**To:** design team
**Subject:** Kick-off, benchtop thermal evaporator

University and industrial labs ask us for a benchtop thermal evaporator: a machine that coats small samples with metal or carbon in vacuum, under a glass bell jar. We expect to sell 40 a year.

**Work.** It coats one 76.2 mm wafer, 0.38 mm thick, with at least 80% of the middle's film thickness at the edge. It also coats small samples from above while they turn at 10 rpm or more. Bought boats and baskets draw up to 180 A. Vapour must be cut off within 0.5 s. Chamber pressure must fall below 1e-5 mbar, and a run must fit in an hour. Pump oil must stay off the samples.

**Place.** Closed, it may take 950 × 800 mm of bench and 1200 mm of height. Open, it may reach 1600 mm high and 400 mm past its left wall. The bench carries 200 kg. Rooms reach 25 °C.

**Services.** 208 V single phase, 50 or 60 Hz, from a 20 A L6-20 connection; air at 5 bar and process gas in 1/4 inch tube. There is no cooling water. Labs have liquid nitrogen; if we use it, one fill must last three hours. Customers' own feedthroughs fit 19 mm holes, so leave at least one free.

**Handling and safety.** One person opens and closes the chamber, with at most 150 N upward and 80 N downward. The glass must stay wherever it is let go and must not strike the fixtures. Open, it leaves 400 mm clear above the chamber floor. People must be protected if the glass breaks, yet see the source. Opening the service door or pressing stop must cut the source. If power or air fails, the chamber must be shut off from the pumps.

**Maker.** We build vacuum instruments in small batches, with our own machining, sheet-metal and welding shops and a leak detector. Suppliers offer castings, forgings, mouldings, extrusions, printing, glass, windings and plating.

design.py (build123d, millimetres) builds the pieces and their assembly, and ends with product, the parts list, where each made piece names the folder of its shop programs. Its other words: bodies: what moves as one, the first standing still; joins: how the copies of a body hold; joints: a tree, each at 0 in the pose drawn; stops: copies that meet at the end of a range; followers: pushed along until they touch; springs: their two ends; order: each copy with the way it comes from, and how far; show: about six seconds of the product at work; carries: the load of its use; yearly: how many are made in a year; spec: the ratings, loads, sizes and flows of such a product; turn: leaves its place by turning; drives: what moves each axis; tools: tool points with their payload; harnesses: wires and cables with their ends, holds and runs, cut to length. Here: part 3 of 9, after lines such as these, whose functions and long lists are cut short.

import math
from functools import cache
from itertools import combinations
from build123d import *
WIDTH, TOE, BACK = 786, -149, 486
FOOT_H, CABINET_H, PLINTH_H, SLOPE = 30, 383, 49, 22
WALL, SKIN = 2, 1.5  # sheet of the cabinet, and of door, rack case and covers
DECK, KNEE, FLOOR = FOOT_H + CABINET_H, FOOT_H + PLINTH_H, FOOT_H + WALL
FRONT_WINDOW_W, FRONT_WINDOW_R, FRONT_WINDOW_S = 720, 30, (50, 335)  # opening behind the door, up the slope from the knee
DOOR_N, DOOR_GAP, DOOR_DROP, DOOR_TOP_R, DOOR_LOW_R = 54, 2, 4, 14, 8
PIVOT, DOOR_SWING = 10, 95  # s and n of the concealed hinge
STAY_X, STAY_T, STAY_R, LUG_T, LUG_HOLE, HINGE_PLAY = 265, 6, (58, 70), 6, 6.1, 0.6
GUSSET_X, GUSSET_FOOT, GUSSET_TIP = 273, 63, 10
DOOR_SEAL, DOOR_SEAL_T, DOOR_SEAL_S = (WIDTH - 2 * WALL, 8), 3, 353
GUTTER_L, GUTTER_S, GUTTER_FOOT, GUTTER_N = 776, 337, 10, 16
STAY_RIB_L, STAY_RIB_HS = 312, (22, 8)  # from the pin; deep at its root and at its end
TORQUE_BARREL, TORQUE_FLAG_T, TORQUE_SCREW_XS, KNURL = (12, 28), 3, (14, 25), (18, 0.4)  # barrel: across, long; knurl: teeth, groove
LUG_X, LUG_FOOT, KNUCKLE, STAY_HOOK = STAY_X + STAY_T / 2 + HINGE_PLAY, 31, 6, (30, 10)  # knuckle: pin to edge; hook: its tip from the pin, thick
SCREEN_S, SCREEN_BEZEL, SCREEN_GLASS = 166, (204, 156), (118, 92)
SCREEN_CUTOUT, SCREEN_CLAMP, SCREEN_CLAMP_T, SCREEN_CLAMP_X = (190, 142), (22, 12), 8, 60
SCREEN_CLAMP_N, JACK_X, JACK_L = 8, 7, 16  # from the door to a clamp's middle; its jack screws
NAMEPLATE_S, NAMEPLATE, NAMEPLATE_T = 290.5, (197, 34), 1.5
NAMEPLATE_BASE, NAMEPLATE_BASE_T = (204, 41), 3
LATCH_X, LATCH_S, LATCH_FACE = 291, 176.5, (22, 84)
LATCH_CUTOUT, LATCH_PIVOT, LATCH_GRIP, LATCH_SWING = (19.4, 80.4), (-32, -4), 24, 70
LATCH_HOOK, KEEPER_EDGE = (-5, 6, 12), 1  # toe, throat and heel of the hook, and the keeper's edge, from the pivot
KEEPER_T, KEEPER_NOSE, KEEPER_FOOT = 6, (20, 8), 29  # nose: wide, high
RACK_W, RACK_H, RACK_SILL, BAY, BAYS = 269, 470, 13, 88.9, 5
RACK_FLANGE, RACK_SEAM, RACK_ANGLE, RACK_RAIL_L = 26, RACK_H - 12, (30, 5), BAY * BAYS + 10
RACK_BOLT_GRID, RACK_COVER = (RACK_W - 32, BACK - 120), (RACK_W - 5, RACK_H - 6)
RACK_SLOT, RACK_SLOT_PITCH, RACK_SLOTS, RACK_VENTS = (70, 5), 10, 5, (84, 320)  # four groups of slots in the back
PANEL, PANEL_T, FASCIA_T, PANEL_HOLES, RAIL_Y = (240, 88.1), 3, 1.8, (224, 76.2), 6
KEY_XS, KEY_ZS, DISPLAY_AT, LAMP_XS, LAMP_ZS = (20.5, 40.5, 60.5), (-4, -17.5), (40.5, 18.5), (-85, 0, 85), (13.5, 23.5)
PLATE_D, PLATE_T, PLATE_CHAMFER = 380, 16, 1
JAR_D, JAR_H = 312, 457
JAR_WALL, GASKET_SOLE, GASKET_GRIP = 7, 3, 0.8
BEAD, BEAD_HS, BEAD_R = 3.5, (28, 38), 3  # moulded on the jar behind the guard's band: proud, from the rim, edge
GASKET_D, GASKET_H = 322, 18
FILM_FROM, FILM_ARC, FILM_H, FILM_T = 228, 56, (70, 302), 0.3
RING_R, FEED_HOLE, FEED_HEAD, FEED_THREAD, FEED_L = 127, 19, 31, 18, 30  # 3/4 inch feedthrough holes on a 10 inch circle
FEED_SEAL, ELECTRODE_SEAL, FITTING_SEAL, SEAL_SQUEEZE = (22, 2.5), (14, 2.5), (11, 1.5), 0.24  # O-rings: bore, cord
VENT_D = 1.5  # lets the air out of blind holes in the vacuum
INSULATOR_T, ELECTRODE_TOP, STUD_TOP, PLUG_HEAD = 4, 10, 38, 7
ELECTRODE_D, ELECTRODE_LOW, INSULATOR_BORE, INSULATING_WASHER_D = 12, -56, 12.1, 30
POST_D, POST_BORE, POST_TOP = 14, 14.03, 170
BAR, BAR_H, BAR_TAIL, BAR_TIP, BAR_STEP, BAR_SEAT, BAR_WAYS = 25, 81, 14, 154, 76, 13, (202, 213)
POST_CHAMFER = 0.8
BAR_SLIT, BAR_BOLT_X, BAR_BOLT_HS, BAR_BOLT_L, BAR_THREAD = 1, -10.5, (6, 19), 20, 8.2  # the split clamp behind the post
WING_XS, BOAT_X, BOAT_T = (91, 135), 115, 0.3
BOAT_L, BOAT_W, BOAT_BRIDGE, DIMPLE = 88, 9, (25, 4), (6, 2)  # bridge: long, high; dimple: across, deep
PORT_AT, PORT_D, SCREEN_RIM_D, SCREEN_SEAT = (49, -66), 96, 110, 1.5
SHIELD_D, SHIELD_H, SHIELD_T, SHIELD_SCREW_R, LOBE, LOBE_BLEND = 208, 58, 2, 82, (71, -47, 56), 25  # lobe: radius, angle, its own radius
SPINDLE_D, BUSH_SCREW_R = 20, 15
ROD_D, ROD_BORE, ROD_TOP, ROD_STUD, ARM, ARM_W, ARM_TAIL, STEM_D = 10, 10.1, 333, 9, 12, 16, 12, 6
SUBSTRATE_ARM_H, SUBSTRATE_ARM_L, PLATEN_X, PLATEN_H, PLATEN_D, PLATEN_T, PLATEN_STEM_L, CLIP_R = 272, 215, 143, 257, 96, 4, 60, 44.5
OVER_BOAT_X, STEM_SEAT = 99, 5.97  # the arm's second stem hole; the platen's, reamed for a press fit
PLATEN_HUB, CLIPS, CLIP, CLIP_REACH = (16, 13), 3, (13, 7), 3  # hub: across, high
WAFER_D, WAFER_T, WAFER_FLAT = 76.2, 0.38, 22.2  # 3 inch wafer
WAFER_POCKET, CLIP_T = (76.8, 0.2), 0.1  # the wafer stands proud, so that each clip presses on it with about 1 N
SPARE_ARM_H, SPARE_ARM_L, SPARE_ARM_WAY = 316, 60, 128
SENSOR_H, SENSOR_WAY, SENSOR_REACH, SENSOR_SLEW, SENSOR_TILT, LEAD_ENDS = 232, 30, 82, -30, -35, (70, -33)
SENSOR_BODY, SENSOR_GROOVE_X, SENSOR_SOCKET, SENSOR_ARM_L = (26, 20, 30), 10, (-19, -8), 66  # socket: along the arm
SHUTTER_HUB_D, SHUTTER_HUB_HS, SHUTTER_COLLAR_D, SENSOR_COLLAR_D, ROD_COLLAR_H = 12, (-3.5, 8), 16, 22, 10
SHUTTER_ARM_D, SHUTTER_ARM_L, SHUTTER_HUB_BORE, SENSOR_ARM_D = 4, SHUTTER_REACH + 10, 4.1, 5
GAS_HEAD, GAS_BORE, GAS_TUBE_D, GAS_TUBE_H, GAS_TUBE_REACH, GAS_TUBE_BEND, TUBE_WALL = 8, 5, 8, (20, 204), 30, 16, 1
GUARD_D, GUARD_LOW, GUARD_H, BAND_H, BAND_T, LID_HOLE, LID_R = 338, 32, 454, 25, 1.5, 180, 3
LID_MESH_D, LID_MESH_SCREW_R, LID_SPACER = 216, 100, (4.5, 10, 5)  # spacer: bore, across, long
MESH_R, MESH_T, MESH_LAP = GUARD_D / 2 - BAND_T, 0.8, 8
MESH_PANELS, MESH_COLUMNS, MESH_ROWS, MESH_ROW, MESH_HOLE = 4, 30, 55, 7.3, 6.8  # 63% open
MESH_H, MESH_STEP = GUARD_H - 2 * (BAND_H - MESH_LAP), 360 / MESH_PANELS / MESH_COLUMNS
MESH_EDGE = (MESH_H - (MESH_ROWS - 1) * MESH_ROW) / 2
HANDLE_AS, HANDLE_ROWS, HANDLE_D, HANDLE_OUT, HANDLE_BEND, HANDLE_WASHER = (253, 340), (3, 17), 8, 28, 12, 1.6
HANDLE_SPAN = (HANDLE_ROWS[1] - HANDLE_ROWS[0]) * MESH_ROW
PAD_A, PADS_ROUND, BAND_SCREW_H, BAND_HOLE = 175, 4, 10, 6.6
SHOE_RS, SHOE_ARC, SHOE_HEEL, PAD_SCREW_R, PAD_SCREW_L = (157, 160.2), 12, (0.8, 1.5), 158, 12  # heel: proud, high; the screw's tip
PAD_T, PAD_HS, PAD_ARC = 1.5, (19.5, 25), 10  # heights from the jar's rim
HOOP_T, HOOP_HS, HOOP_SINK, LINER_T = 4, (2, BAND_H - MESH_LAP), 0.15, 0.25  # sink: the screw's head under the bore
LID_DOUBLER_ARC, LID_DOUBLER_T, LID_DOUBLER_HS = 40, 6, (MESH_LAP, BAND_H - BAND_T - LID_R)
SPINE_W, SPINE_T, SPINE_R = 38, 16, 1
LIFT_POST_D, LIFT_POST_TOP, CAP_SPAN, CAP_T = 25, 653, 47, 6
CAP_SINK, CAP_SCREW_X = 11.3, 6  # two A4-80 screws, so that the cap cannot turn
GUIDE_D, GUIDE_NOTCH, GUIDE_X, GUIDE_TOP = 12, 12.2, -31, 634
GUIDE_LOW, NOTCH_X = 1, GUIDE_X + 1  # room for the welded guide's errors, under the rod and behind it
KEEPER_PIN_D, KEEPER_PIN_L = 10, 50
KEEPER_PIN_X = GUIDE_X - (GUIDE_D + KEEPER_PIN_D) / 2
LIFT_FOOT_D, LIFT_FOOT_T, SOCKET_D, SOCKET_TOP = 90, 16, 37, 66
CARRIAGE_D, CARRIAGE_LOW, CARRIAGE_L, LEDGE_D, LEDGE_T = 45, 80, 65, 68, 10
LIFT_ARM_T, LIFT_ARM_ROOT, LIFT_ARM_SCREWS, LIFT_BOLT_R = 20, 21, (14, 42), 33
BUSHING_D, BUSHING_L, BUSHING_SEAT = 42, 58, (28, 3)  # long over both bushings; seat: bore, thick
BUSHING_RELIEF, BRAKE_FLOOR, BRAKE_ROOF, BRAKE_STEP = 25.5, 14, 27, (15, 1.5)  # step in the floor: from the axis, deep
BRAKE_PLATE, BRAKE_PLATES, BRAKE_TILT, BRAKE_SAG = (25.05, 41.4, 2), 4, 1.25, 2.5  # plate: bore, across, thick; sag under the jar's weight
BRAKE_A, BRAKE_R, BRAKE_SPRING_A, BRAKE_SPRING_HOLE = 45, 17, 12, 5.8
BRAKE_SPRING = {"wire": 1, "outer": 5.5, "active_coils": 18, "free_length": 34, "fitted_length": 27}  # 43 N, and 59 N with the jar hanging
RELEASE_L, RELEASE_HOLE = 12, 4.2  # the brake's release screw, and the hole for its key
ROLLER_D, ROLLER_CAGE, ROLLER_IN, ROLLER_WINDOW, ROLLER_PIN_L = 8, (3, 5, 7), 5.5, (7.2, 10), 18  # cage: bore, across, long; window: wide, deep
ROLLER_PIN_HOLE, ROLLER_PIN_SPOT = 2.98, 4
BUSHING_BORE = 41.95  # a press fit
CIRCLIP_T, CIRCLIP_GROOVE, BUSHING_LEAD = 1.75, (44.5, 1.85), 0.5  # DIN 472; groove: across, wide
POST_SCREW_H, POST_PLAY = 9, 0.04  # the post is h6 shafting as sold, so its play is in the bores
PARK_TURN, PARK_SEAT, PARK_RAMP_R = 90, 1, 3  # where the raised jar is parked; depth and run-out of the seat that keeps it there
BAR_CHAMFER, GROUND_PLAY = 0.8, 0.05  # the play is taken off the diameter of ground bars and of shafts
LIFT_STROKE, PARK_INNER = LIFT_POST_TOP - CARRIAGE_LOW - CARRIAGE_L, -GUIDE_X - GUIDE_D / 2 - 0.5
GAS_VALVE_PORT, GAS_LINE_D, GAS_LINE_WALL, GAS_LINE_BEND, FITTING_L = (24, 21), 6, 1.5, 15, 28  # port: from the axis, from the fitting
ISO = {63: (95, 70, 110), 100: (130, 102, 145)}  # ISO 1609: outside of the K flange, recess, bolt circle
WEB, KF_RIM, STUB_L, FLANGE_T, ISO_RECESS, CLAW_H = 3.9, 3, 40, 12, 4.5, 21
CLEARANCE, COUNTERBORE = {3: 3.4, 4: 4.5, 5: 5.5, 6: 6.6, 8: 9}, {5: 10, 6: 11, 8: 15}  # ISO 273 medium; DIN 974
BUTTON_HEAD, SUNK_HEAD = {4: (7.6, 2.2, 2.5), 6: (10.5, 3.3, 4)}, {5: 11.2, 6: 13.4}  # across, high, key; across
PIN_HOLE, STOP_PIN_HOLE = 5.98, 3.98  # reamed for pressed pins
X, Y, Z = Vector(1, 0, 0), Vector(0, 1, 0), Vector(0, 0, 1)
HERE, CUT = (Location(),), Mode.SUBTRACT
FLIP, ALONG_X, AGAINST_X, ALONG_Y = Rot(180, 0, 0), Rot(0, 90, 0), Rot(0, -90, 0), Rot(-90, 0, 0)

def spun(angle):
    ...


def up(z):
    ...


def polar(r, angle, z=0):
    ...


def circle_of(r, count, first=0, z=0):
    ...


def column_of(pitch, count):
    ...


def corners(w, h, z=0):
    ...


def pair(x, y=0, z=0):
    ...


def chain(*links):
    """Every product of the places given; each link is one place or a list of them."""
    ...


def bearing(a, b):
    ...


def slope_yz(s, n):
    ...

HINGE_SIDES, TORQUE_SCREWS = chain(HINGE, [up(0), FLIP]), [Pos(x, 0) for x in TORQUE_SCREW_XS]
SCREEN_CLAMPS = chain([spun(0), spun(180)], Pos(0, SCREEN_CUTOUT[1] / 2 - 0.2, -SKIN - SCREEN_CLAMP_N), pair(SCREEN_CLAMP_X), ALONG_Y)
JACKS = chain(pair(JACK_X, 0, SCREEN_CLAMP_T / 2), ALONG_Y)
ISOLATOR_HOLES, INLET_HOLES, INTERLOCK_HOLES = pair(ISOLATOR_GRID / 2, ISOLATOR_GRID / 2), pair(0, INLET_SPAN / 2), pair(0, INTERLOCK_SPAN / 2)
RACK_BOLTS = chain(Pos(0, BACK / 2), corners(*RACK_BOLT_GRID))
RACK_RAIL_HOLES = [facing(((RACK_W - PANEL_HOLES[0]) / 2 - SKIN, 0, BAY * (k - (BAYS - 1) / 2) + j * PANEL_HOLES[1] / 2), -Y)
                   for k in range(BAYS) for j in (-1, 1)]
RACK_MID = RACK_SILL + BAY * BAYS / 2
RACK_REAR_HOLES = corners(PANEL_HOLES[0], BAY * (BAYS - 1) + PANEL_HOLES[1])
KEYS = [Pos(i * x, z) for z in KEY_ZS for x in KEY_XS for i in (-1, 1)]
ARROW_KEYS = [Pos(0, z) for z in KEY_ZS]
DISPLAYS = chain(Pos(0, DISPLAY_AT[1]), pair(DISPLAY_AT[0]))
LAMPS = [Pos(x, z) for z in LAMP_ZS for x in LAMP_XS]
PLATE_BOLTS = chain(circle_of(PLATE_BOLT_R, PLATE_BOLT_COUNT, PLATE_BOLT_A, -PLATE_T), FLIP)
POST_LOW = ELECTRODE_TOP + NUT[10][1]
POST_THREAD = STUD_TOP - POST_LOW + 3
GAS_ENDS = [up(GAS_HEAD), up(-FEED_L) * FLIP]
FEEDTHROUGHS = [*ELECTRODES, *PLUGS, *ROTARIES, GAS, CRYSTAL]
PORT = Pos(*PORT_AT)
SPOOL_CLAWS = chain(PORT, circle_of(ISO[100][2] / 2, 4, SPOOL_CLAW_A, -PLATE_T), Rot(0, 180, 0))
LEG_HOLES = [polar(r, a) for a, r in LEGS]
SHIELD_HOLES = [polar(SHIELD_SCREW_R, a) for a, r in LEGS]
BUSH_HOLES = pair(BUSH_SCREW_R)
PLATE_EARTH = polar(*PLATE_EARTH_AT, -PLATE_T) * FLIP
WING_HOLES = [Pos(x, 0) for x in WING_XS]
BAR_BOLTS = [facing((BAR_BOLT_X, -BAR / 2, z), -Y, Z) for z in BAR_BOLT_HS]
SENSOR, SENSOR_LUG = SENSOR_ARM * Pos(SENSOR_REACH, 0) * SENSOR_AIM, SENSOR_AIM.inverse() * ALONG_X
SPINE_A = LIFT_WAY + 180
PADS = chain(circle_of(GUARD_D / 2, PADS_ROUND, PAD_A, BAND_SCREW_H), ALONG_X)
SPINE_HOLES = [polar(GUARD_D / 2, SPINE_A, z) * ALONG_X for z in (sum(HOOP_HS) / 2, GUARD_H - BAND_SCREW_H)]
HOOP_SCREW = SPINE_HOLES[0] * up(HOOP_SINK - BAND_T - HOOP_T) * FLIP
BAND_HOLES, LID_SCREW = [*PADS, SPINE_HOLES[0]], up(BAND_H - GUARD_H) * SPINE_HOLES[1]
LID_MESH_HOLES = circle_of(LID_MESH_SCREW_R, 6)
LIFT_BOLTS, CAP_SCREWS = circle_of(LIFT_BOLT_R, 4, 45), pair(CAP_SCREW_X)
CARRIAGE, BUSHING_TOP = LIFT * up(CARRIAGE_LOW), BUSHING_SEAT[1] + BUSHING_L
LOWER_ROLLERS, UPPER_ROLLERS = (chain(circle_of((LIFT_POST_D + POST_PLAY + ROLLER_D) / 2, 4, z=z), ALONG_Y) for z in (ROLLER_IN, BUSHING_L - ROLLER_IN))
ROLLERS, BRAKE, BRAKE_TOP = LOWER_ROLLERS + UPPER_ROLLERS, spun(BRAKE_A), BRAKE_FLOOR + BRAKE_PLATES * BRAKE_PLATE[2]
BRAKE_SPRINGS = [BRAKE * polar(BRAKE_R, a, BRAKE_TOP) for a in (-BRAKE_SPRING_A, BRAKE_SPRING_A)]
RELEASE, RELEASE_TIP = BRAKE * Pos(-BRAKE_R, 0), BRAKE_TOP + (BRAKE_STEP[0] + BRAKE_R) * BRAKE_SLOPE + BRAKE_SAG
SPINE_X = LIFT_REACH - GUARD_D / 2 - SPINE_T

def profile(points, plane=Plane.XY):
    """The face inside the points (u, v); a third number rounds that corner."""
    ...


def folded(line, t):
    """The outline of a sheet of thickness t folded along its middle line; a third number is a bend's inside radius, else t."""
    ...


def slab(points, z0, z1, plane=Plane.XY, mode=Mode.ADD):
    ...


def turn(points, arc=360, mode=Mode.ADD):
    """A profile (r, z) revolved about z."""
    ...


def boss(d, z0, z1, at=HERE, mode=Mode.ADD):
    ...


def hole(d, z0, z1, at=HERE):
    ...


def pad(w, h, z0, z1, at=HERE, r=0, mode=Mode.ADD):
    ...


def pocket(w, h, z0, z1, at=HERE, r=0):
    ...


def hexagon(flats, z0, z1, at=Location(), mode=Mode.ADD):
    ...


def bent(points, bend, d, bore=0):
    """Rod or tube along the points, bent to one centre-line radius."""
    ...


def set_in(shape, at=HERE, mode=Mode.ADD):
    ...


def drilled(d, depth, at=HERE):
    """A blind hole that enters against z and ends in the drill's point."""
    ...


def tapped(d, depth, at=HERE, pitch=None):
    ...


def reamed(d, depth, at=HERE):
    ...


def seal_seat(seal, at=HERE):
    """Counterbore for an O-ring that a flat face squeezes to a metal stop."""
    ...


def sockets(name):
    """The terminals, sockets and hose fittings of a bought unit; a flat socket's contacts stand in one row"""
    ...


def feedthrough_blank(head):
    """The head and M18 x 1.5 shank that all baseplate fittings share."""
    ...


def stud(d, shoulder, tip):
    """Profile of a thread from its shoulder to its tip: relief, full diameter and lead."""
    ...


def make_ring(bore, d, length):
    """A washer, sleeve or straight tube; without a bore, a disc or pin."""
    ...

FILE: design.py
def make_door_stay():
    """Hinge leaf, quadrant and rib in one; its hook lands behind the front frame's sill when the door is open. The rib is stitch welded up the
    whole face, and takes the 21 N m of a 100 N lean on the open door at 45 MPa, so the skin is not bent"""
    (inner, outer), (tip, hook), k = STAY_R, STAY_HOOK, KNUCKLE
    face, sill = DOOR_N - SKIN - PIVOT, -PIVOT - WALL
    opened = Plane(spun(-DOOR_SWING))
    with BuildPart() as stay:
        boss(2 * outer, 0, STAY_T)
        hole(2 * inner, 0, STAY_T)
        slab([(-outer, 0), (outer, 0), (outer, outer), (-outer, outer)], 0, STAY_T, mode=CUT)
        slab([(-tip, sill - hook), (outer, sill - hook), (outer, -outer - 1), (-tip, -outer - 1)], 0, STAY_T, opened, CUT)
        slab([(tip, sill, 2), (inner + STAY_T, sill), (inner + STAY_T, sill - hook), (tip, sill - hook, 2)], 0, STAY_T, opened)
        slab([(-k, -k, k - 0.5), (2 * PIVOT - k, -k), (2 * PIVOT, 0), (outer, 0), (outer, face - STAY_RIB_HS[0], 12),
              (STAY_RIB_L, face - STAY_RIB_HS[1], 4), (STAY_RIB_L, face), (k, face), (-k, 2 * k)], 0, STAY_T)
        hole(PIN_HOLE, 0, STAY_T)
    return stay.part


def make_hinge_lug():
    """Welded to the front frame's sill"""
    k = KNUCKLE
    with BuildPart() as lug:
        slab([(-k, -PIVOT), (LUG_FOOT, -PIVOT), (LUG_FOOT, k, k - 1), (-k, k, k - 0.5)], 0, LUG_T)
        hole(LUG_HOLE, 0, LUG_T)
        hole(4, 0, LUG_T, TORQUE_SCREWS)
    return lug.part


def make_torque_hinge():
    """Screwed to the lug. The two hold 10 N m, and the door's weight gives 9.2 at most, so it stays wherever it is let go"""
    d, long = TORQUE_BARREL
    with BuildPart() as barrel:
        with BuildSketch(Pos(TORQUE_SCREW_XS[1] / 2, 0)):
            SlotCenterToCenter(TORQUE_SCREW_XS[1], d)
        extrude(amount=TORQUE_FLAG_T)
        boss(d, 0, long)
        hole(6 + GROUND_PLAY, 0, long - 1)
        hole(CLEARANCE[4], 0, TORQUE_FLAG_T, TORQUE_SCREWS)
    return barrel.part


def make_hinge_pin():
    """The torque hinge's shaft: it runs in the lug, and its knurled end is pressed into the stay"""
    teeth, groove = KNURL
    with BuildPart() as pin:
        boss(6, 0, STAY_T + HINGE_PLAY + LUG_T + TORQUE_BARREL[1] - 2)
        hole(groove, 0, STAY_T, circle_of(3, teeth))
    return pin.part


def make_sill_gusset():
    """Behind each hinge, it takes the open door's moment from the sill into the floor"""
    plinth, sill, corner = TOE + WALL, FRONT_WINDOW_S[0] - WALL, 2 * WALL
    heel, knee = plinth + GUSSET_FOOT, KNEE - WALL * math.tan(math.radians(SLOPE / 2))
    with BuildPart() as gusset:
        slab([(plinth + corner, FLOOR), (heel, FLOOR), (heel, FLOOR + GUSSET_TIP, corner), (*slope_yz(sill, -WALL - GUSSET_TIP), corner),
              slope_yz(sill, -WALL), (plinth, knee, corner), (plinth, FLOOR + corner)], -LUG_T / 2, LUG_T / 2, Plane.YZ)
    return gusset.part


def make_door_seal():
    """Closed-cell strip that shuts the slot behind the door's upper edge from end to end; the latches squeeze it by a third"""
    with BuildPart() as foam:
        pad(*DOOR_SEAL, 0, DOOR_SEAL_T)
    return foam.part


def make_gutter():
    """Seam welded over the front opening, as the frame is to the deck. What runs off the deck past the seal, or with the door open, it leads
    out to the stiles, 28 beyond the opening and the electrics behind it"""
    mid = SKIN / 2
    with BuildPart() as gutter:
        slab(folded([(GUTTER_FOOT, mid), (mid, mid), (mid, GUTTER_N)], SKIN), -GUTTER_L / 2, GUTTER_L / 2, Plane.YZ)
    return gutter.part


def make_latch_keeper():
    """Stands on edge on the frame's stile and reaches into the latch's hook"""
    (wide, high), stile, n = KEEPER_NOSE, FRONT_WINDOW_W / 2 - LATCH_X, DOOR_N - LATCH_GRIP
    with BuildPart() as keeper:
        slab([(-wide / 2, n, 2), (wide / 2, n, 4), (stile, n / 2, 6), (stile, 0), (stile + KEEPER_FOOT, 0), (stile + KEEPER_FOOT, n + high, 20),
              (-wide / 2, n + high, 2)], -KEEPER_T / 2, KEEPER_T / 2, Plane.XZ)
    return keeper.part


def make_latch_housing():
    w, l = LATCH_CUTOUT[0] - 0.2, LATCH_CUTOUT[1] - 0.2
    with BuildPart() as housing:
        pad(*LATCH_FACE, 0, 1.5, r=1)
        pad(w, l, -14, 0)
        slab([(-w / 2, -6), (w / 2, -6), (w / 2 + 0.6, -SKIN), (-w / 2 - 0.6, -SKIN)], -10, 10, Plane.XZ)  # barbs
        pocket(15, 60, -14, 1.5, Pos(0, -8))
        pocket(15, 14, 0.5, 1.5, Pos(0, 31))
        hole(3.1, -w, w, Pos(0, *LATCH_PIVOT) * ALONG_X)
    return housing.part


def make_latch_lever():
    """The ramp on its toe draws the door onto the seal; the hook then bears square under the pivot, so a pull on the door cannot turn it."""
    (s, n), grip = LATCH_PIVOT, -LATCH_GRIP
    toe, throat, heel = (s + reach for reach in LATCH_HOOK)
    with BuildPart() as lever:
        slab([(s - 5.5, 1.5, 5.4), (21.5, 1.5), (21.5, -3), (heel, -5), (heel, grip - 4, 3), (toe, grip - 4), (toe, grip - 1.8, 1), (toe + 4, grip),
              (throat, grip, 1), (throat, n - 5.5, 1), (s - 5.5, n - 5.5, 5.4)], -7.3, 7.3, Plane.YZ)
        boss(3, -9.5, 9.5, Pos(0, s, n) * ALONG_X)
        pocket(9, 10, 0.7, 1.5, Pos(0, 14), 2)
    return lever.part


def make_touchscreen():
    w, h = SCREEN_GLASS
    with BuildPart() as screen:
        pad(*SCREEN_BEZEL, 0, 6, r=3)
        chamfer(screen.faces().sort_by(Axis.Z)[-1].edges(), 1.2)
        pad(SCREEN_CUTOUT[0] - 0.4, SCREEN_CUTOUT[1] - 0.4, -46, 0)
        loft([profile([(i * (w / 2 + out), j * (h / 2 + out)) for i, j in ((-1, -1), (1, -1), (1, 1), (-1, 1))], Plane.XY.offset(z))
              for out, z in ((0, 3), (4, 6))], mode=CUT)
        pocket(w, h, 1, 3)
        hole(4, -10, 0, SCREEN_CLAMPS)
        sockets("Touchscreen")
    return screen.part


def make_screen_glass():
    with BuildPart() as glass:
        pad(*SCREEN_GLASS, 1, 2.8)
    return glass.part

def make_screen_clamp():
    """Its two jack screws pinch the door against the screen's bezel"""
    with BuildPart() as clamp:
        pad(*SCREEN_CLAMP, 0, SCREEN_CLAMP_T, r=1)
        hole(CLEARANCE[4], 0, SCREEN_CLAMP_T)
        hole(4, -SCREEN_CLAMP_N, SCREEN_CLAMP_N, JACKS)
    return clamp.part


def make_nameplate_base():
    with BuildPart() as base:
        pad(*NAMEPLATE_BASE, 0, NAMEPLATE_BASE_T, r=5)
    return base.part


def make_nameplate():
    with BuildPart() as plate:
        pad(*NAMEPLATE, 0, NAMEPLATE_T, r=2)
    return plate.part


def make_button_body():
    """22 mm operator with its bezel."""
    with BuildPart() as body:
        turn([(0, -16), (11, -16), (11, 0), (14.8, 0), (14.8, 6), (13.5, 10), (12, 10), (12, 3), (5, 3), (5, -12), (0, -12)])
    return body.part


def make_stop_mushroom():
    with BuildPart() as cap:
        turn([(0, -9), (4.95, -9), (4.95, 6), (11.9, 6), (11.9, 18), (20, 21), (20, 31, 3), (9, 33), (8, 32.4), (0, 32.4)])
    return cap.part


def make_start_cap():
    with BuildPart() as cap:
        turn([(0, -9), (4.95, -9), (4.95, 6), (11.9, 6), (11.9, 11.5, 1), (0, 11.5)])
    return cap.part


def make_contact_block():
    """Fixing collar with two contact elements: two that break for the stop, one that makes and a spare for the start; drawn alike"""
    with BuildPart() as block:
        pad(30, 42, -18, 0, r=2)
        pad(10, 36, -42, -18, pair(8))
        hole(22, -17, 0)
        sockets("Contact block")
    return block.part


def make_door_switch():
    """Coded magnetic interlock with two contacts, both watched by the safety relay"""
    with BuildPart() as switch:
        pad(20, 40, 0, 4, r=2)
        pad(20, 18, 0, 38, r=2)
        hole(CLEARANCE[4], 0, 4, INTERLOCK_HOLES)
        sockets("Door switch")
    return switch.part


def make_door_magnet():
    """The switch's own coded actuator"""
    with BuildPart() as magnet:
        pad(20, 18, 0, 10, r=2)
    return magnet.part


# ---------------------------------------------------------------- rack case

def make_rack_hood():
    """Left wall and top."""
    x, low, top = (RACK_W - SKIN) / 2, SKIN / 2, RACK_H - SKIN / 2
    with BuildPart() as hood:
        slab(folded([(RACK_FLANGE - x, low), (-x, low), (-x, top), (x, top), (x, RACK_SEAM)], SKIN), -BACK, 0, Plane.XZ)
        hole(CLEARANCE[5], 0, SKIN, RACK_BOLTS)
    return hood.part


def make_rack_side():
    """Right wall, butt welded to the hood and ground flush."""
    x, low = (RACK_W - SKIN) / 2, SKIN / 2
    with BuildPart() as side:
        slab(folded([(x, RACK_SEAM), (x, low), (x - RACK_FLANGE, low)], SKIN), -BACK, 0, Plane.XZ)
        hole(CLEARANCE[5], 0, SKIN, RACK_BOLTS)
    return side.part


def make_rack_front():
    with BuildPart() as front:
        pad(RACK_W - 2 * SKIN, RACK_H - 2 * SKIN, 0, SKIN, r=SKIN)
        pocket(PANEL[0] + 1, BAY * BAYS, 0, SKIN, Pos(0, RACK_MID - RACK_H / 2), 0.5)
    return front.part


def make_rack_rail():
    """Angle, tapped M5, in each upright corner"""
    leg, t = RACK_ANGLE
    with BuildPart() as rail:
        slab([(0, 0), (leg, 0), (leg, t), (t, t), (t, leg), (0, leg)], -RACK_RAIL_L / 2, RACK_RAIL_L / 2)
        hole(5, -t, 0, RACK_RAIL_HOLES)
    return rail.part


def make_blank_panel():
    with BuildPart() as panel:
        pad(*PANEL, 0, PANEL_T, r=1)
        hole(CLEARANCE[5], 0, PANEL_T, corners(*PANEL_HOLES))
    return panel.part


def make_rack_back():
    """Vented cover"""
    with BuildPart() as back:
        pad(*RACK_COVER, 0, SKIN, r=3)
        hole(CLEARANCE[5], 0, SKIN, RACK_REAR_HOLES)
        pocket(*RACK_SLOT, 0, SKIN, chain(corners(*RACK_VENTS), column_of(RACK_SLOT_PITCH, RACK_SLOTS)), 2)
    return back.part


def monitor_keys(mode=Mode.ADD):
    pad(144, 28, 0, 1, Pos(0, sum(KEY_ZS) / 2), mode=mode)
    pad(18, 10, 1, FASCIA_T + 1.2, KEYS, 1.5, mode)
    pad(10, 10, 1, FASCIA_T + 1.2, ARROW_KEYS, 1.5, mode)


def monitor_lights(mode=Mode.ADD):
    pad(180, 20, 0, 1, Pos(0, DISPLAY_AT[1]), mode=mode)
    pad(58, 16, 1, FASCIA_T + 0.4, DISPLAYS, 1, mode)
    boss(3.5, 1, FASCIA_T + 0.6, LAMPS, mode)


def make_monitor():
    """Crystal thickness monitor; its fascia lies sunk in a half-rack panel."""
    rocker = Pos(LAMP_XS[0], sum(KEY_ZS) / 2, FASCIA_T)
    with BuildPart() as monitor:
        pad(*PANEL, 0, PANEL_T, r=1)
        pocket(196, 76, FASCIA_T, PANEL_T, r=8)
        pad(198, 82, -230, 0, r=2)  # case
        hole(CLEARANCE[5], 0, PANEL_T, corners(*PANEL_HOLES))
        monitor_keys(CUT)
        monitor_lights(CUT)
        pad(14, 19, 0, 1.5, rocker, 1)
        slab([(-7, 1.5), (7, 1.5), (7, 4.7), (0, 2.5), (-7, 2.2)], -4.5, 4.5, Plane(rocker * Plane.YZ.location))
        sockets("Monitor")
    return monitor.part


def make_monitor_keypad():
    with BuildPart() as keypad:
        monitor_keys()
    return keypad.part


def make_monitor_display():
    with BuildPart() as display:
        monitor_lights()
    return display.part


# ---------------------------------------------------------------- jar, guard and lift

def make_bell_jar():
    """The guard lifts it by the bead, whose flanks slope at 45 degrees."""
    r, straight, (low, top) = JAR_D / 2, JAR_H - JAR_D / 2, BEAD_HS
    with BuildPart() as jar:
        with BuildSketch(Plane.XZ):
            with BuildLine():
                Polyline((r - JAR_WALL, straight), (r - JAR_WALL, 0), (r, 0), (r, straight))
                CenterArc((0, straight), r, 0, 90)
                Line((0, JAR_H), (0, JAR_H - JAR_WALL))
                CenterArc((0, straight), r - JAR_WALL, 0, 90)
            make_face()
        revolve(axis=Axis.Z)
        turn([(r - 1, 0), (r, 0), (r, low, JAR_WALL), (r + BEAD, low + BEAD, BEAD_R), (r + BEAD, top - BEAD, BEAD_R), (r, top, JAR_WALL),
              (r, top + JAR_WALL), (r - 1, top + JAR_WALL)])
    return jar.part


def make_jar_gasket():
    """L section of 60 Shore A, stretched over the jar's ground rim; the atmosphere's 7.7 kN squeezes the sole by about 13%."""
    inner, grip, outer = JAR_D / 2 - JAR_WALL - 2, JAR_D / 2 - GASKET_GRIP, GASKET_D / 2
    with BuildPart() as gasket:
        turn([(inner, 0), (outer, 0, 1.5), (outer, GASKET_H, 2), (grip, GASKET_H), (grip, GASKET_SOLE), (inner, GASKET_SOLE)])
    return gasket.part


def make_window_film():
    """Adhesive polyimide that keeps a strip of the glass free of deposit."""
    r, (low, high) = JAR_D / 2 - JAR_WALL, FILM_H
    with BuildPart() as film:
        turn([(r - FILM_T, low), (r, low), (r, high), (r - FILM_T, high)], FILM_ARC)
    return film.part


def make_guard_mesh():
    """A quarter of the perforated wall: one column of staggered hexagons, repeated round the axis."""
    spots = [polar(MESH_R - 3, a, MESH_EDGE + row * MESH_ROW) * ALONG_X for row in range(MESH_ROWS)
             for a in (MESH_STEP * (k + (-1) ** row / 4) for k in (0, 1))]
    with BuildPart() as column:
        turn([(MESH_R - MESH_T, 0), (MESH_R, 0), (MESH_R, MESH_H), (MESH_R - MESH_T, MESH_H)], MESH_STEP)
        with BuildSketch(*spots):
            RegularPolygon(MESH_HOLE / 2, 6, major_radius=False)
        extrude(amount=5, mode=CUT)
    first, last = ([f for f in column.faces() if all(abs(bearing(Vector(), v) - a) < 1e-5 for v in f.vertices())] for a in (0, MESH_STEP))
    skin = Compound([f for f in column.faces() if f not in first + last])
    faces = [f for k in range(MESH_COLUMNS) for f in skin.moved(spun(k * MESH_STEP)).faces()]
    return Solid(Shell(first + faces + [f.moved(spun((MESH_COLUMNS - 1) * MESH_STEP)) for f in last]))


def make_guard_band():
    with BuildPart() as band:
        turn([(MESH_R, 0), (GUARD_D / 2, 0), (GUARD_D / 2, BAND_H), (MESH_R, BAND_H)])
        hole(BAND_HOLE, -3, 1, BAND_HOLES)
    return band.part


def make_guard_lid():
    """Spun; its rim is the guard's upper band."""
    r, top = (GUARD_D - BAND_T) / 2, BAND_H - BAND_T / 2
    with BuildPart() as lid:
        turn(folded([(LID_HOLE / 2, top), (r, top, LID_R), (r, 0)], BAND_T))
        hole(BAND_HOLE, -3, 1, LID_SCREW)
        hole(CLEARANCE[4], BAND_H - BAND_T, BAND_H, LID_MESH_HOLES)
    return lid.part


def make_lid_mesh():
    """The wall's perforated sheet, flat over the lid's hole; its spacers keep it clear of a jar that is blown 2% large"""
    pitch, count = math.radians(MESH_STEP) * MESH_R, round(LID_HOLE / 2 / MESH_ROW) + 1
    cell = [at.position for at in circle_of(MESH_HOLE / math.sqrt(3), 6)]
    spots = [Pos(MESH_ROW * i, pitch * (j + i % 2 / 2)) for i in range(-count, count + 1) for j in range(-count, count + 1)]
    eyes = [Wire.make_polygon(cell).moved(at) for at in spots if at.position.length < LID_HOLE / 2]
    bores = [Wire.make_circle(CLEARANCE[4] / 2).moved(at) for at in LID_MESH_HOLES]
    with BuildPart() as mesh:
        extrude(Face(Wire.make_circle(LID_MESH_D / 2), eyes + bores), MESH_T, dir=Z, clean=False)
    return mesh.part


def make_guard_hoop():
    """Welded inside the band, under the mesh: it takes the thrust of the four pad screws, and the spine's moment. Its screw is sunk"""
    (low, top), head = HOOP_HS, SUNK_HEAD[6] / 2
    with BuildPart() as countersink:
        turn([(0, -head), (head + HOOP_SINK, HOOP_SINK), (head + HOOP_SINK, 1), (0, 1)])
    with BuildPart() as hoop:
        turn([(MESH_R - HOOP_T, low), (MESH_R, low), (MESH_R, top), (MESH_R - HOOP_T, top)])
        hole(6, -2 * HOOP_T, 0, PADS)
        hole(BAND_HOLE, -2 * HOOP_T, 0, SPINE_HOLES[0])
        set_in(countersink.part, HOOP_SCREW, CUT)
    return hoop.part


def make_hoop_liner():
    """Tape over the hoop's bore and its screw. It leaves 326.5 for the bead of 319, so a jar that is blown 2% large passes, and touches no steel"""
    low, top = HOOP_HS
    with BuildPart() as liner:
        boss(2 * (MESH_R - HOOP_T), low, top)
        hole(2 * (MESH_R - HOOP_T - LINER_T), low, top)
        hole(BAND_HOLE, -2 * HOOP_T, 0, PADS)
    return liner.part


def make_lid_doubler():
    """Welded inside the lid's rim, where the spine's upper screw pulls on it"""
    low, top = LID_DOUBLER_HS
    with BuildPart() as doubler:
        turn([(MESH_R - LID_DOUBLER_T, low), (MESH_R, low), (MESH_R, top), (MESH_R - LID_DOUBLER_T, top)], LID_DOUBLER_ARC)
        hole(BAND_HOLE, -2 * LID_DOUBLER_T, 0, spun(LID_DOUBLER_ARC / 2 - SPINE_A) * LID_SCREW)
    return doubler.part


def make_jar_shoe():
    """Sits on a pad screw's tip, which sets it 3 in or out to suit the glass, and reaches under the bead, so the jar hangs on no friction.
    Of the jar's 70 N and 135 N for a gasket that sticks, each of the four takes 51 N down and 51 N outward; the heel keeps it from tipping.
    Pushed home, it presses the gasket down; the guard then rises by the brake's sag and leaves the jar standing on its own weight"""
    (face, back), (proud, high), low, top = SHOE_RS, SHOE_HEEL, GASKET_H - GASKET_SOLE + BRAKE_SAG, BEAD_HS[0] + BEAD
    screw = polar(PAD_SCREW_R, SHOE_ARC / 2, GUARD_LOW + BAND_SCREW_H - PLATE_T - GASKET_SOLE) * ALONG_X
    with BuildPart() as shoe:
        turn([(face - proud, low), (back, low), (back, top), (JAR_D / 2 + top - BEAD_HS[0], top), (face, BEAD_HS[0] + face - JAR_D / 2, BEAD_R),
              (face, low + high), (face - proud, low + high)], SHOE_ARC)
        hole(6.2, 0, PAD_SCREW_L, screw)
    return shoe.part


def make_jar_pad():
    """Foam on each shoe, squeezed by a third: it centres the glass"""
    face, (low, top) = SHOE_RS[0], PAD_HS
    with BuildPart() as foam:
        turn([(face - PAD_T, low), (face, low), (face, top), (face - PAD_T, top)], PAD_ARC)
    return foam.part


def make_guard_handle():
    rod = bent([(0, 0, 0), (0, 0, HANDLE_OUT), (-HANDLE_SPAN, 0, HANDLE_OUT), (-HANDLE_SPAN, 0, 0)], HANDLE_BEND, HANDLE_D)
    with BuildPart() as handle:
        add(rod)
        tapped(4, 10, [FLIP, Pos(-HANDLE_SPAN, 0) * FLIP])
    return handle.part


def make_guard_spine():
    """Joins both bands to the lift; x points to the jar, and the inner face is hollowed to the bands."""
    arm_holes = [up(CARRIAGE_LOW - GUARD_LOW + z) * ALONG_X for z in LIFT_ARM_SCREWS]
    with BuildPart() as spine:
        slab([(0, -SPINE_W / 2, SPINE_R), (SPINE_T + 2, -SPINE_W / 2), (SPINE_T + 2, SPINE_W / 2), (0, SPINE_W / 2, SPINE_R)], 1, GUARD_H)
        hole(GUARD_D, 0, GUARD_H, Pos(SPINE_T + GUARD_D / 2, 0))
        tapped(6, 13, [Pos(SPINE_T + 1, 0, at.position.Z) * ALONG_X for at in SPINE_HOLES])
        hole(CLEARANCE[6], 0, SPINE_T, arm_holes)
        hole(COUNTERBORE[6], SPINE_T / 2, SPINE_T + 1, arm_holes)
    return spine.part


def make_lift_foot():
    r, s = LIFT_FOOT_D / 2, SOCKET_D / 2
    with BuildPart() as foot:
        turn([(0, 0), (r, 0), (r, LIFT_FOOT_T - 1), (r - 1, LIFT_FOOT_T), (s, LIFT_FOOT_T, 1), (s, SOCKET_TOP - 1), (s - 1, SOCKET_TOP), (0, SOCKET_TOP)])
        hole(LIFT_POST_D + POST_PLAY, LIFT_FOOT_T, SOCKET_TOP)
        hole(CLEARANCE[8], 0, LIFT_FOOT_T)
        hole(COUNTERBORE[8], 0, POST_SCREW_H)
        tapped(8, 11, chain(LIFT_BOLTS, FLIP))
        hole(GUIDE_D, 0, LIFT_FOOT_T, Pos(GUIDE_X, 0))
        hole(5, -r, GUIDE_X, up(LIFT_FOOT_T / 2) * ALONG_X)
    return foot.part


def chamfered_bar(d, length):
    r = d / 2
    turn([(0, 0), (r - BAR_CHAMFER, 0), (r, BAR_CHAMFER), (r, length - BAR_CHAMFER), (r - BAR_CHAMFER, length), (0, length)])


def make_lift_post():
    length = LIFT_POST_TOP - LIFT_FOOT_T
    with BuildPart() as post:
        chamfered_bar(LIFT_POST_D, length)
        tapped(8, 18, FLIP)
        tapped(5, 12, chain(up(length), CAP_SCREWS))
    return post.part


def make_plain_rod(d, length):
    with BuildPart() as rod:
        chamfered_bar(d - GROUND_PLAY, length)
    return rod.part


def make_guide_rod():
    return make_plain_rod(GUIDE_D, GUIDE_TOP - GUIDE_LOW)


def make_keeper_pin():
    """Welded into the cap and along the guide rod's back: it holds the rod's upper end, and leaves a gap for the carriage's ledge."""
    return make_plain_rod(KEEPER_PIN_D, KEEPER_PIN_L)


def make_lift_cap():
    """Ends the stroke, and ties the guide rod to the post."""
    bore = CLEARANCE[5] / 2
    with BuildPart() as sunk:
        turn([(0, 0), (bore, 0), (bore, CAP_T + bore - CAP_SINK / 2), (CAP_SINK / 2, CAP_T), (0, CAP_T)])
    with BuildPart() as cap:
        with BuildSketch(Pos(-CAP_SPAN / 2, 0)):
            SlotCenterToCenter(CAP_SPAN, LIFT_POST_D)
        extrude(amount=CAP_T)
        set_in(sunk.part, CAP_SCREWS, CUT)
        hole(KEEPER_PIN_D, 0, CAP_T, Pos(KEEPER_PIN_X, 0))
    return cap.part


def make_carriage():
    """The notch runs on the guide rod; above the rod's end the jar swings aside, and that end settles into a seat under the ledge."""
    r, ledge, under = CARRIAGE_D / 2, LEDGE_D / 2, CARRIAGE_L - LEDGE_T
    bore, (lip_d, lip_t), (groove_d, groove_w) = BUSHING_BORE / 2, BUSHING_SEAT, CIRCLIP_GROOVE
    parked = polar(0, 180 - PARK_TURN, under + PARK_SEAT - PARK_RAMP_R - 1) * ALONG_X
    with BuildPart() as carriage:
        turn([(lip_d / 2, 0), (r - 0.5, 0), (r, 0.5), (r, under), (ledge, under), (ledge, CARRIAGE_L - 0.5), (ledge - 0.5, CARRIAGE_L),
              (bore + BUSHING_LEAD, CARRIAGE_L), (bore, CARRIAGE_L - BUSHING_LEAD), (bore, lip_t), (lip_d / 2, lip_t)])
        hole(groove_d, BUSHING_TOP, BUSHING_TOP + groove_w)
        with BuildSketch(Plane.XY.offset(under)):
            SlotCenterPoint((NOTCH_X - GUIDE_D, 0), (NOTCH_X, 0), GUIDE_NOTCH)
        extrude(amount=LEDGE_T, mode=CUT)
        pocket(2 * PARK_RAMP_R + 2, GUIDE_D + 2 * PARK_RAMP_R, PARK_INNER, ledge, parked, PARK_RAMP_R)
    return carriage.part


def roller_ring(low, top, rollers, window_floor):
    """A bushing that is pressed into the carriage, with a row of four rollers round the post."""
    r, bore, (wide, deep) = BUSHING_D / 2, BUSHING_RELIEF / 2, ROLLER_WINDOW
    turn([(bore, low), (r - 0.3, low), (r, low + 1), (r, top), (bore, top)])
    pocket(r, wide, 0, deep, circle_of(r / 2 + 2, len(rollers), z=window_floor))
    hole(ROLLER_PIN_HOLE, -r, r, rollers)
    hole(ROLLER_PIN_SPOT, ROLLER_PIN_L / 2, r, rollers)


def make_lift_bushing():
    """Two rows of rollers, 47 apart, take the whole moment 
    at rest. Under this bushing the jar's 117 N stand, through two springs, on one side of the brake plates. The release screw opposite is set
    to touch them with the jar hanging, so a push on either handle goes past the springs and levels them"""
    with BuildPart() as bushing:
        roller_ring(BRAKE_ROOF, BUSHING_L, UPPER_ROLLERS, BUSHING_L - ROLLER_WINDOW[1])
        hole(BRAKE_SPRING_HOLE, 0, BRAKE_SPRING["fitted_length"], BRAKE_SPRINGS)
        hole(4, BRAKE_ROOF, BUSHING_L, RELEASE)
        hole(RELEASE_HOLE, BRAKE_ROOF + RELEASE_L, BUSHING_L, RELEASE)
    return bushing.part


def make_lower_bushing():
    """Lifts the brake plates with the jar, against 5 N of drag; the springs rock them over the edge of its step, so they are always cocked"""
    edge, deep = BRAKE_STEP
    with BuildPart() as bushing:
        roller_ring(0, BRAKE_FLOOR, LOWER_ROLLERS, 0)
        pocket(BUSHING_D, BUSHING_D, BRAKE_FLOOR - deep, BRAKE_FLOOR, BRAKE * Pos(edge + BUSHING_D / 2, 0))
    return bushing.part


def make_brake_plate():
    """Hardened; it cocks on the post and locks from a friction of 0.06. The jar stays wherever it is let go, and sinks only while it is pushed
    down: with 29 N on the oiled post (friction 0.1), with 62 N on a dry one (0.2)"""
    return make_ring(*BRAKE_PLATE)


def make_lift_roller():
    """Hardened; its bore is the needles' outer race"""
    _, bore, long = ROLLER_CAGE
    return make_ring(bore, ROLLER_D, long)


def make_needle_cage():
    """The room that the needles take up"""
    bore, across, long = ROLLER_CAGE
    return make_ring(bore, across - POST_PLAY, long)


def make_circlip():
    """As it lies in its groove; the gap is toward +x."""
    outer, back, gap = CIRCLIP_GROOVE[0], 4.1, 10
    eyes = [polar(BUSHING_D / 2 - 2.2, a) for a in (-26, 26)]
    with BuildPart() as clip:
        boss(outer, 0, CIRCLIP_T)
        hole(outer - 2 * back + 2, 0, CIRCLIP_T, Pos(1, 0))
        boss(6.4, 0, CIRCLIP_T, eyes)
        hole(2.5, 0, CIRCLIP_T, eyes)
        pocket(outer, gap, 0, CIRCLIP_T, Pos(outer / 2, 0))
    return clip.part


def make_lift_arm():
    top = CARRIAGE_L - LEDGE_T
    with BuildPart() as arm:
        slab([(LIFT_ARM_ROOT, 1), (SPINE_X, 1), (SPINE_X, top), (LIFT_ARM_ROOT, top)], -LIFT_ARM_T / 2, LIFT_ARM_T / 2, Plane.XZ)
        hole(CARRIAGE_D, 0, top)
        tapped(6, 15, [Pos(SPINE_X, 0, z) * ALONG_X for z in LIFT_ARM_SCREWS])
    return arm.part


# ---------------------------------------------------------------- baseplate and feedthroughs

def make_baseplate():
    r = PLATE_D / 2
    with BuildPart() as plate:
        turn([(0, 0), (r - PLATE_CHAMFER, 0), (r, -PLATE_CHAMFER), (r, -PLATE_T), (0, -PLATE_T)])
        hole(FEED_HOLE, -PLATE_T, 0, FEEDTHROUGHS)
        seal_seat(FEED_SEAL, FEEDTHROUGHS)
        hole(PORT_D, -PLATE_T, 0, PORT)
        hole(ISO[100][1], -PLATE_T, ISO_RECESS - PLATE_T, PORT)  # seat of an ISO 100 centring ring
        tapped(8, 11, SPOOL_CLAWS)
        tapped(6, 10, [*PLATE_BOLTS, *LEG_HOLES, PLATE_EARTH])
    return plate.part


def make_blank_plug():
    with BuildPart() as plug:
        feedthrough_blank(PLUG_HEAD)
    return plug.part


def make_electrode():
    """200 A feedthrough rod: M10 in the vacuum, M12 for the nut and the cable lug below."""
    r, stem, lead = FEED_HEAD / 2 - 0.5, ELECTRODE_D / 2, 1.2
    with BuildPart() as rod:
        turn([(0, ELECTRODE_LOW), (stem - lead, ELECTRODE_LOW), (stem, ELECTRODE_LOW + lead), (stem, INSULATOR_T), (r, INSULATOR_T),
              (r, ELECTRODE_TOP - 1), (r - 1, ELECTRODE_TOP), *stud(10, ELECTRODE_TOP, STUD_TOP)])
    return rod.part


def make_insulator():
    bore, r, sleeve = INSULATOR_BORE / 2, FEED_HEAD / 2, FEED_HOLE / 2 - 0.05
    with BuildPart() as bush:
        turn([(bore, INSULATOR_T), (r, INSULATOR_T), (r, 0), (sleeve, 0), (sleeve, 2 - PLATE_T), (sleeve - 0.5, 1 - PLATE_T), (bore, 1 - PLATE_T)])
        seal_seat(ELECTRODE_SEAL, up(INSULATOR_T))
    return bush.part


def make_insulating_washer():
    return make_ring(INSULATOR_BORE, INSULATING_WASHER_D, INSULATOR_T)


def make_source_post():
    r, length = POST_D / 2, POST_TOP - POST_LOW
    with BuildPart() as post:
        turn([(0, 0), (r, 0), (r, length - 1), (r - 1, length), (0, length)])
        tapped(10, POST_THREAD, FLIP)
        hole(VENT_D, 0, POST_D, up(POST_THREAD + 1.5) * ALONG_X)
    return post.part


def make_source_bar():
    """Two bolts draw the slit tail shut round the plated copper post, with 2.5 kN each; post, bar and bolts grow alike when hot."""
    bore = POST_BORE / 2
    with BuildPart() as bar:
        slab([(-BAR_TAIL, 0), (BAR_TIP, 0), (BAR_TIP, BAR_SEAT), (BAR_STEP, BAR_SEAT), (BAR_STEP, BAR), (-BAR_TAIL, BAR)], -BAR / 2, BAR / 2, Plane.XZ)
        turn([(0, 0), (bore, 0), (bore, BAR - POST_CHAMFER), (bore + POST_CHAMFER, BAR), (0, BAR)], mode=CUT)
        hole(6, 0, BAR_SEAT, WING_HOLES)
        pocket(BAR_TAIL, BAR_SLIT, 0, BAR, Pos(-BAR_TAIL / 2, 0))
        hole(CLEARANCE[4], -BAR / 2, 0, BAR_BOLTS)
        tapped(4, BAR_THREAD, chain(BAR_BOLTS, up(-(BAR + BAR_SLIT) / 2)))
    return bar.part


def make_source_jaw():
    with BuildPart() as jaw:
        slab([(BAR_STEP + 1, 0), (BAR_TIP - 3, 0), (BAR_TIP - 3, BAR - BAR_SEAT), (BAR_STEP + 1, BAR - BAR_SEAT)], -BAR / 2, BAR / 2, Plane.XZ)
        hole(CLEARANCE[6], 0, BAR, WING_HOLES)
    return jaw.part


def make_boat():
    """Tungsten strip; its raised middle takes up the growth when hot, and has a dimple for the charge."""
    (span, rise), (d, deep), mid = BOAT_BRIDGE, DIMPLE, BOAT_T / 2
    half = [(span / 2, rise + mid), (span / 2, mid), (BOAT_L / 2, mid)]
    with BuildPart() as boat:
        slab(folded([(-x, z) for x, z in half[::-1]] + half, BOAT_T), -BOAT_W / 2, BOAT_W / 2, Plane.XZ)
        turn([(0, rise), (d / 2, rise), (d / 2, rise - deep, deep - BOAT_T), (0, rise - deep)])
        turn([(0, rise + BOAT_T), (d / 2 - BOAT_T, rise + BOAT_T), (d / 2 - BOAT_T, rise - deep + BOAT_T, deep - 2 * BOAT_T),
              (0, rise - deep + BOAT_T)], mode=CUT)
    return boat.part


def make_gas_feedthrough():
    with BuildPart() as body:
        feedthrough_blank(GAS_HEAD)
        hole(GAS_BORE, -FEED_L, GAS_HEAD)
        seal_seat(FITTING_SEAL, GAS_ENDS[1])
        tapped(10, 9, GAS_ENDS, 1)
    return body.part


def make_tube_fitting(tube, flats):
    """Compression fitting with an M10 x 1 stud."""
    with BuildPart() as fitting:
        boss(10, -7, 0)
        hexagon(flats, 0, 7)
        boss(12, 7, FITTING_L)
        hexagon(14, 13, 25)
        hole(GAS_BORE, -7, FITTING_L)
        hole(tube, 12, FITTING_L)
    return fitting.part


def make_gas_tube():
    low, top = GAS_TUBE_H
    return bent([(0, 0, low), (0, 0, top), (-GAS_TUBE_REACH, 0, top)], GAS_TUBE_BEND, GAS_TUBE_D, GAS_TUBE_D - 2 * TUBE_WALL)


def make_crystal_feedthrough():
    with BuildPart() as body:
        feedthrough_blank(5)
        hexagon(19, 5, 11)
        boss(9.6, -FEED_L - 14, 32)
    return body.part


def make_lead_plug():
    """BNC plug at the feedthrough's end of the sensor lead."""
    with BuildPart() as plug:
        turn([(0, 32), (4.8, 32), (4.8, 22), (6.5, 22), (6.5, 33), (7.5, 33), (7.5, 43), (3.5, 43), (3, 58), (2, 58), (2, LEAD_ENDS[0]), (0, LEAD_ENDS[0])])
        hole(0.7, 38, 42, circle_of(7.5, 30))  # knurl
    return plug.part


def make_head_plug():
    """Miniature coaxial plug at the sensor's end."""
    with BuildPart() as plug:
        turn([(0, -23), (2.25, -23), (2.25, -18), (3.25, -18), (3.25, -25), (2, -25), (2, LEAD_ENDS[1]), (0, LEAD_ENDS[1])])
    return plug.part


def make_sensor_head():
    """The crystal faces the boat; the grooves in the back are for cooling tubes, which this machine does without."""
    wide, deep, high = SENSOR_BODY
    with BuildPart() as head:
        pad(wide, deep, -high / 2, high / 2, r=1)
        boss(10, *SENSOR_SOCKET, SENSOR_LUG)
        boss(8, -high / 2 - 2.5, -high / 2)
        boss(4.5, -high / 2 - 8, -high / 2)
        hole(3.2, -high / 2, high / 2, chain(Pos(0, 0.5 - deep / 2), pair(SENSOR_GROOVE_X)))
        hole(14.2, deep / 2 - 1, deep, ALONG_Y)  # seat of a 14 mm crystal
        hole(SENSOR_ARM_D, *SENSOR_SOCKET, SENSOR_LUG)
    return head.part


def make_rod_collar(bore, d, arm):
    """Locked to its rod by an M4 set screw; an arm screws in opposite."""
    with BuildPart() as collar:
        boss(d, -ROD_COLLAR_H / 2, ROD_COLLAR_H / 2)
        chamfer(collar.edges().filter_by(GeomType.CIRCLE), 0.5)
        hole(bore, -ROD_COLLAR_H / 2, ROD_COLLAR_H / 2)
        hole(4, -d, 0, ALONG_X)
        if arm:
            hole(arm, 0, d, ALONG_X)
    return collar.part

def make_clamp_arm(length, *stem_xs):
    """Slides on a fixture rod and takes a 6 mm stem; a thumb screw locks each."""
    with BuildPart() as arm:
        slab([(-ARM_TAIL, -ARM_W / 2, 2), (length, -ARM_W / 2, 2), (length, ARM_W / 2, 2), (-ARM_TAIL, ARM_W / 2, 2)], 0, ARM)
        hole(ROD_BORE, 0, ARM)
        hole(STEM_D, 0, ARM, [Pos(x, 0) for x in stem_xs])
        hole(4, -ARM_TAIL, 0, [up(ARM / 2) * ALONG_X, *(Pos(x, 0, ARM / 2) * ALONG_Y for x in stem_xs)])
    return arm.part


def make_fixture_rod():
    """Its M6 stud is vented, and also holds a leg of the shield."""
    r, length = ROD_D / 2, ROD_TOP - SKIN
    with BuildPart() as rod:
        turn([(0, length), (r - 1, length), (r, length - 1), (r, 0), *stud(6, 0, -ROD_STUD)])
        drilled(VENT_D, ROD_STUD + VENT_D + 1, up(-ROD_STUD) * FLIP)
        hole(VENT_D, -ROD_D, ROD_D, up(VENT_D) * ALONG_X)
    return rod.part


def make_substrate_arm():
    """In the inner hole the platen is centred over the boat, and the wafer's edge gets 89% of the film at its middle; the outer is for shadowing."""
    return make_clamp_arm(SUBSTRATE_ARM_L, OVER_BOAT_X, PLATEN_X)


def make_spare_arm():
    return make_clamp_arm(SPARE_ARM_L, SPARE_ARM_L - ARM_TAIL)


def make_sensor_collar():
    return make_rod_collar(ROD_BORE, SENSOR_COLLAR_D, SENSOR_ARM_D)


def make_sensor_arm():
    return make_ring(0, SENSOR_ARM_D, SENSOR_ARM_L)


def make_platen():
    """Its stem fits the arm, face down over the boat, or the stage spindle, face up. There it turns 5 below the source bars, which are then slid
    up their posts and take a wire basket or carbon cord, to evaporate downward."""
    with BuildPart() as platen:
        boss(PLATEN_D, 0, PLATEN_T)
        boss(PLATEN_HUB[0], PLATEN_T, PLATEN_HUB[1])
        hole(WAFER_POCKET[0], 0, WAFER_POCKET[1])
        reamed(STEM_SEAT, PLATEN_HUB[1] - PLATEN_T, up(PLATEN_HUB[1]))
        hole(VENT_D, 0, PLATEN_T)
        hole(3, 0, PLATEN_T, circle_of(CLIP_R, CLIPS))
    return platen.part


def make_platen_stem():
    """Ground bar, h6, pressed into the platen; the rest is ground down to slide in the arm and in the stage spindle."""
    with BuildPart() as stem:
        boss(STEM_D, 0, PLATEN_HUB[1] - PLATEN_T)
        boss(STEM_D - GROUND_PLAY, 0, PLATEN_STEM_L)
    return stem.part


def make_wafer():
    flat = math.sqrt(WAFER_D ** 2 - WAFER_FLAT ** 2) / 2
    with BuildPart() as wafer:
        boss(WAFER_D, 0, WAFER_T)
        pocket(10, 2 * WAFER_FLAT, 0, WAFER_T, Pos(-flat - 5, 0))
    return wafer.part


def make_wafer_clip():
    with BuildPart() as clip:
        pad(*CLIP, -CLIP_T, 0, Pos(-CLIP_REACH, 0), 2)
        hole(CLEARANCE[3], -CLIP_T, 0)
    return clip.part


def make_shield():
    """Keeps the deposit off the baseplate; the lobe covers the pump port."""
    with BuildPart() as shield:
        with BuildSketch():
            Circle(SHIELD_D / 2 + LOBE_BLEND)
            with Locations(polar(*LOBE[:2])):
                Circle(LOBE[2] + LOBE_BLEND)
            offset(amount=-LOBE_BLEND)
        extrude(amount=SHIELD_T, dir=-Z)
        hole(SPINDLE_D, -SHIELD_T, 0)
        hole(3, -SHIELD_T, 0, BUSH_HOLES)
        hole(CLEARANCE[4], -SHIELD_T, 0, SHIELD_HOLES)
    return shield.part
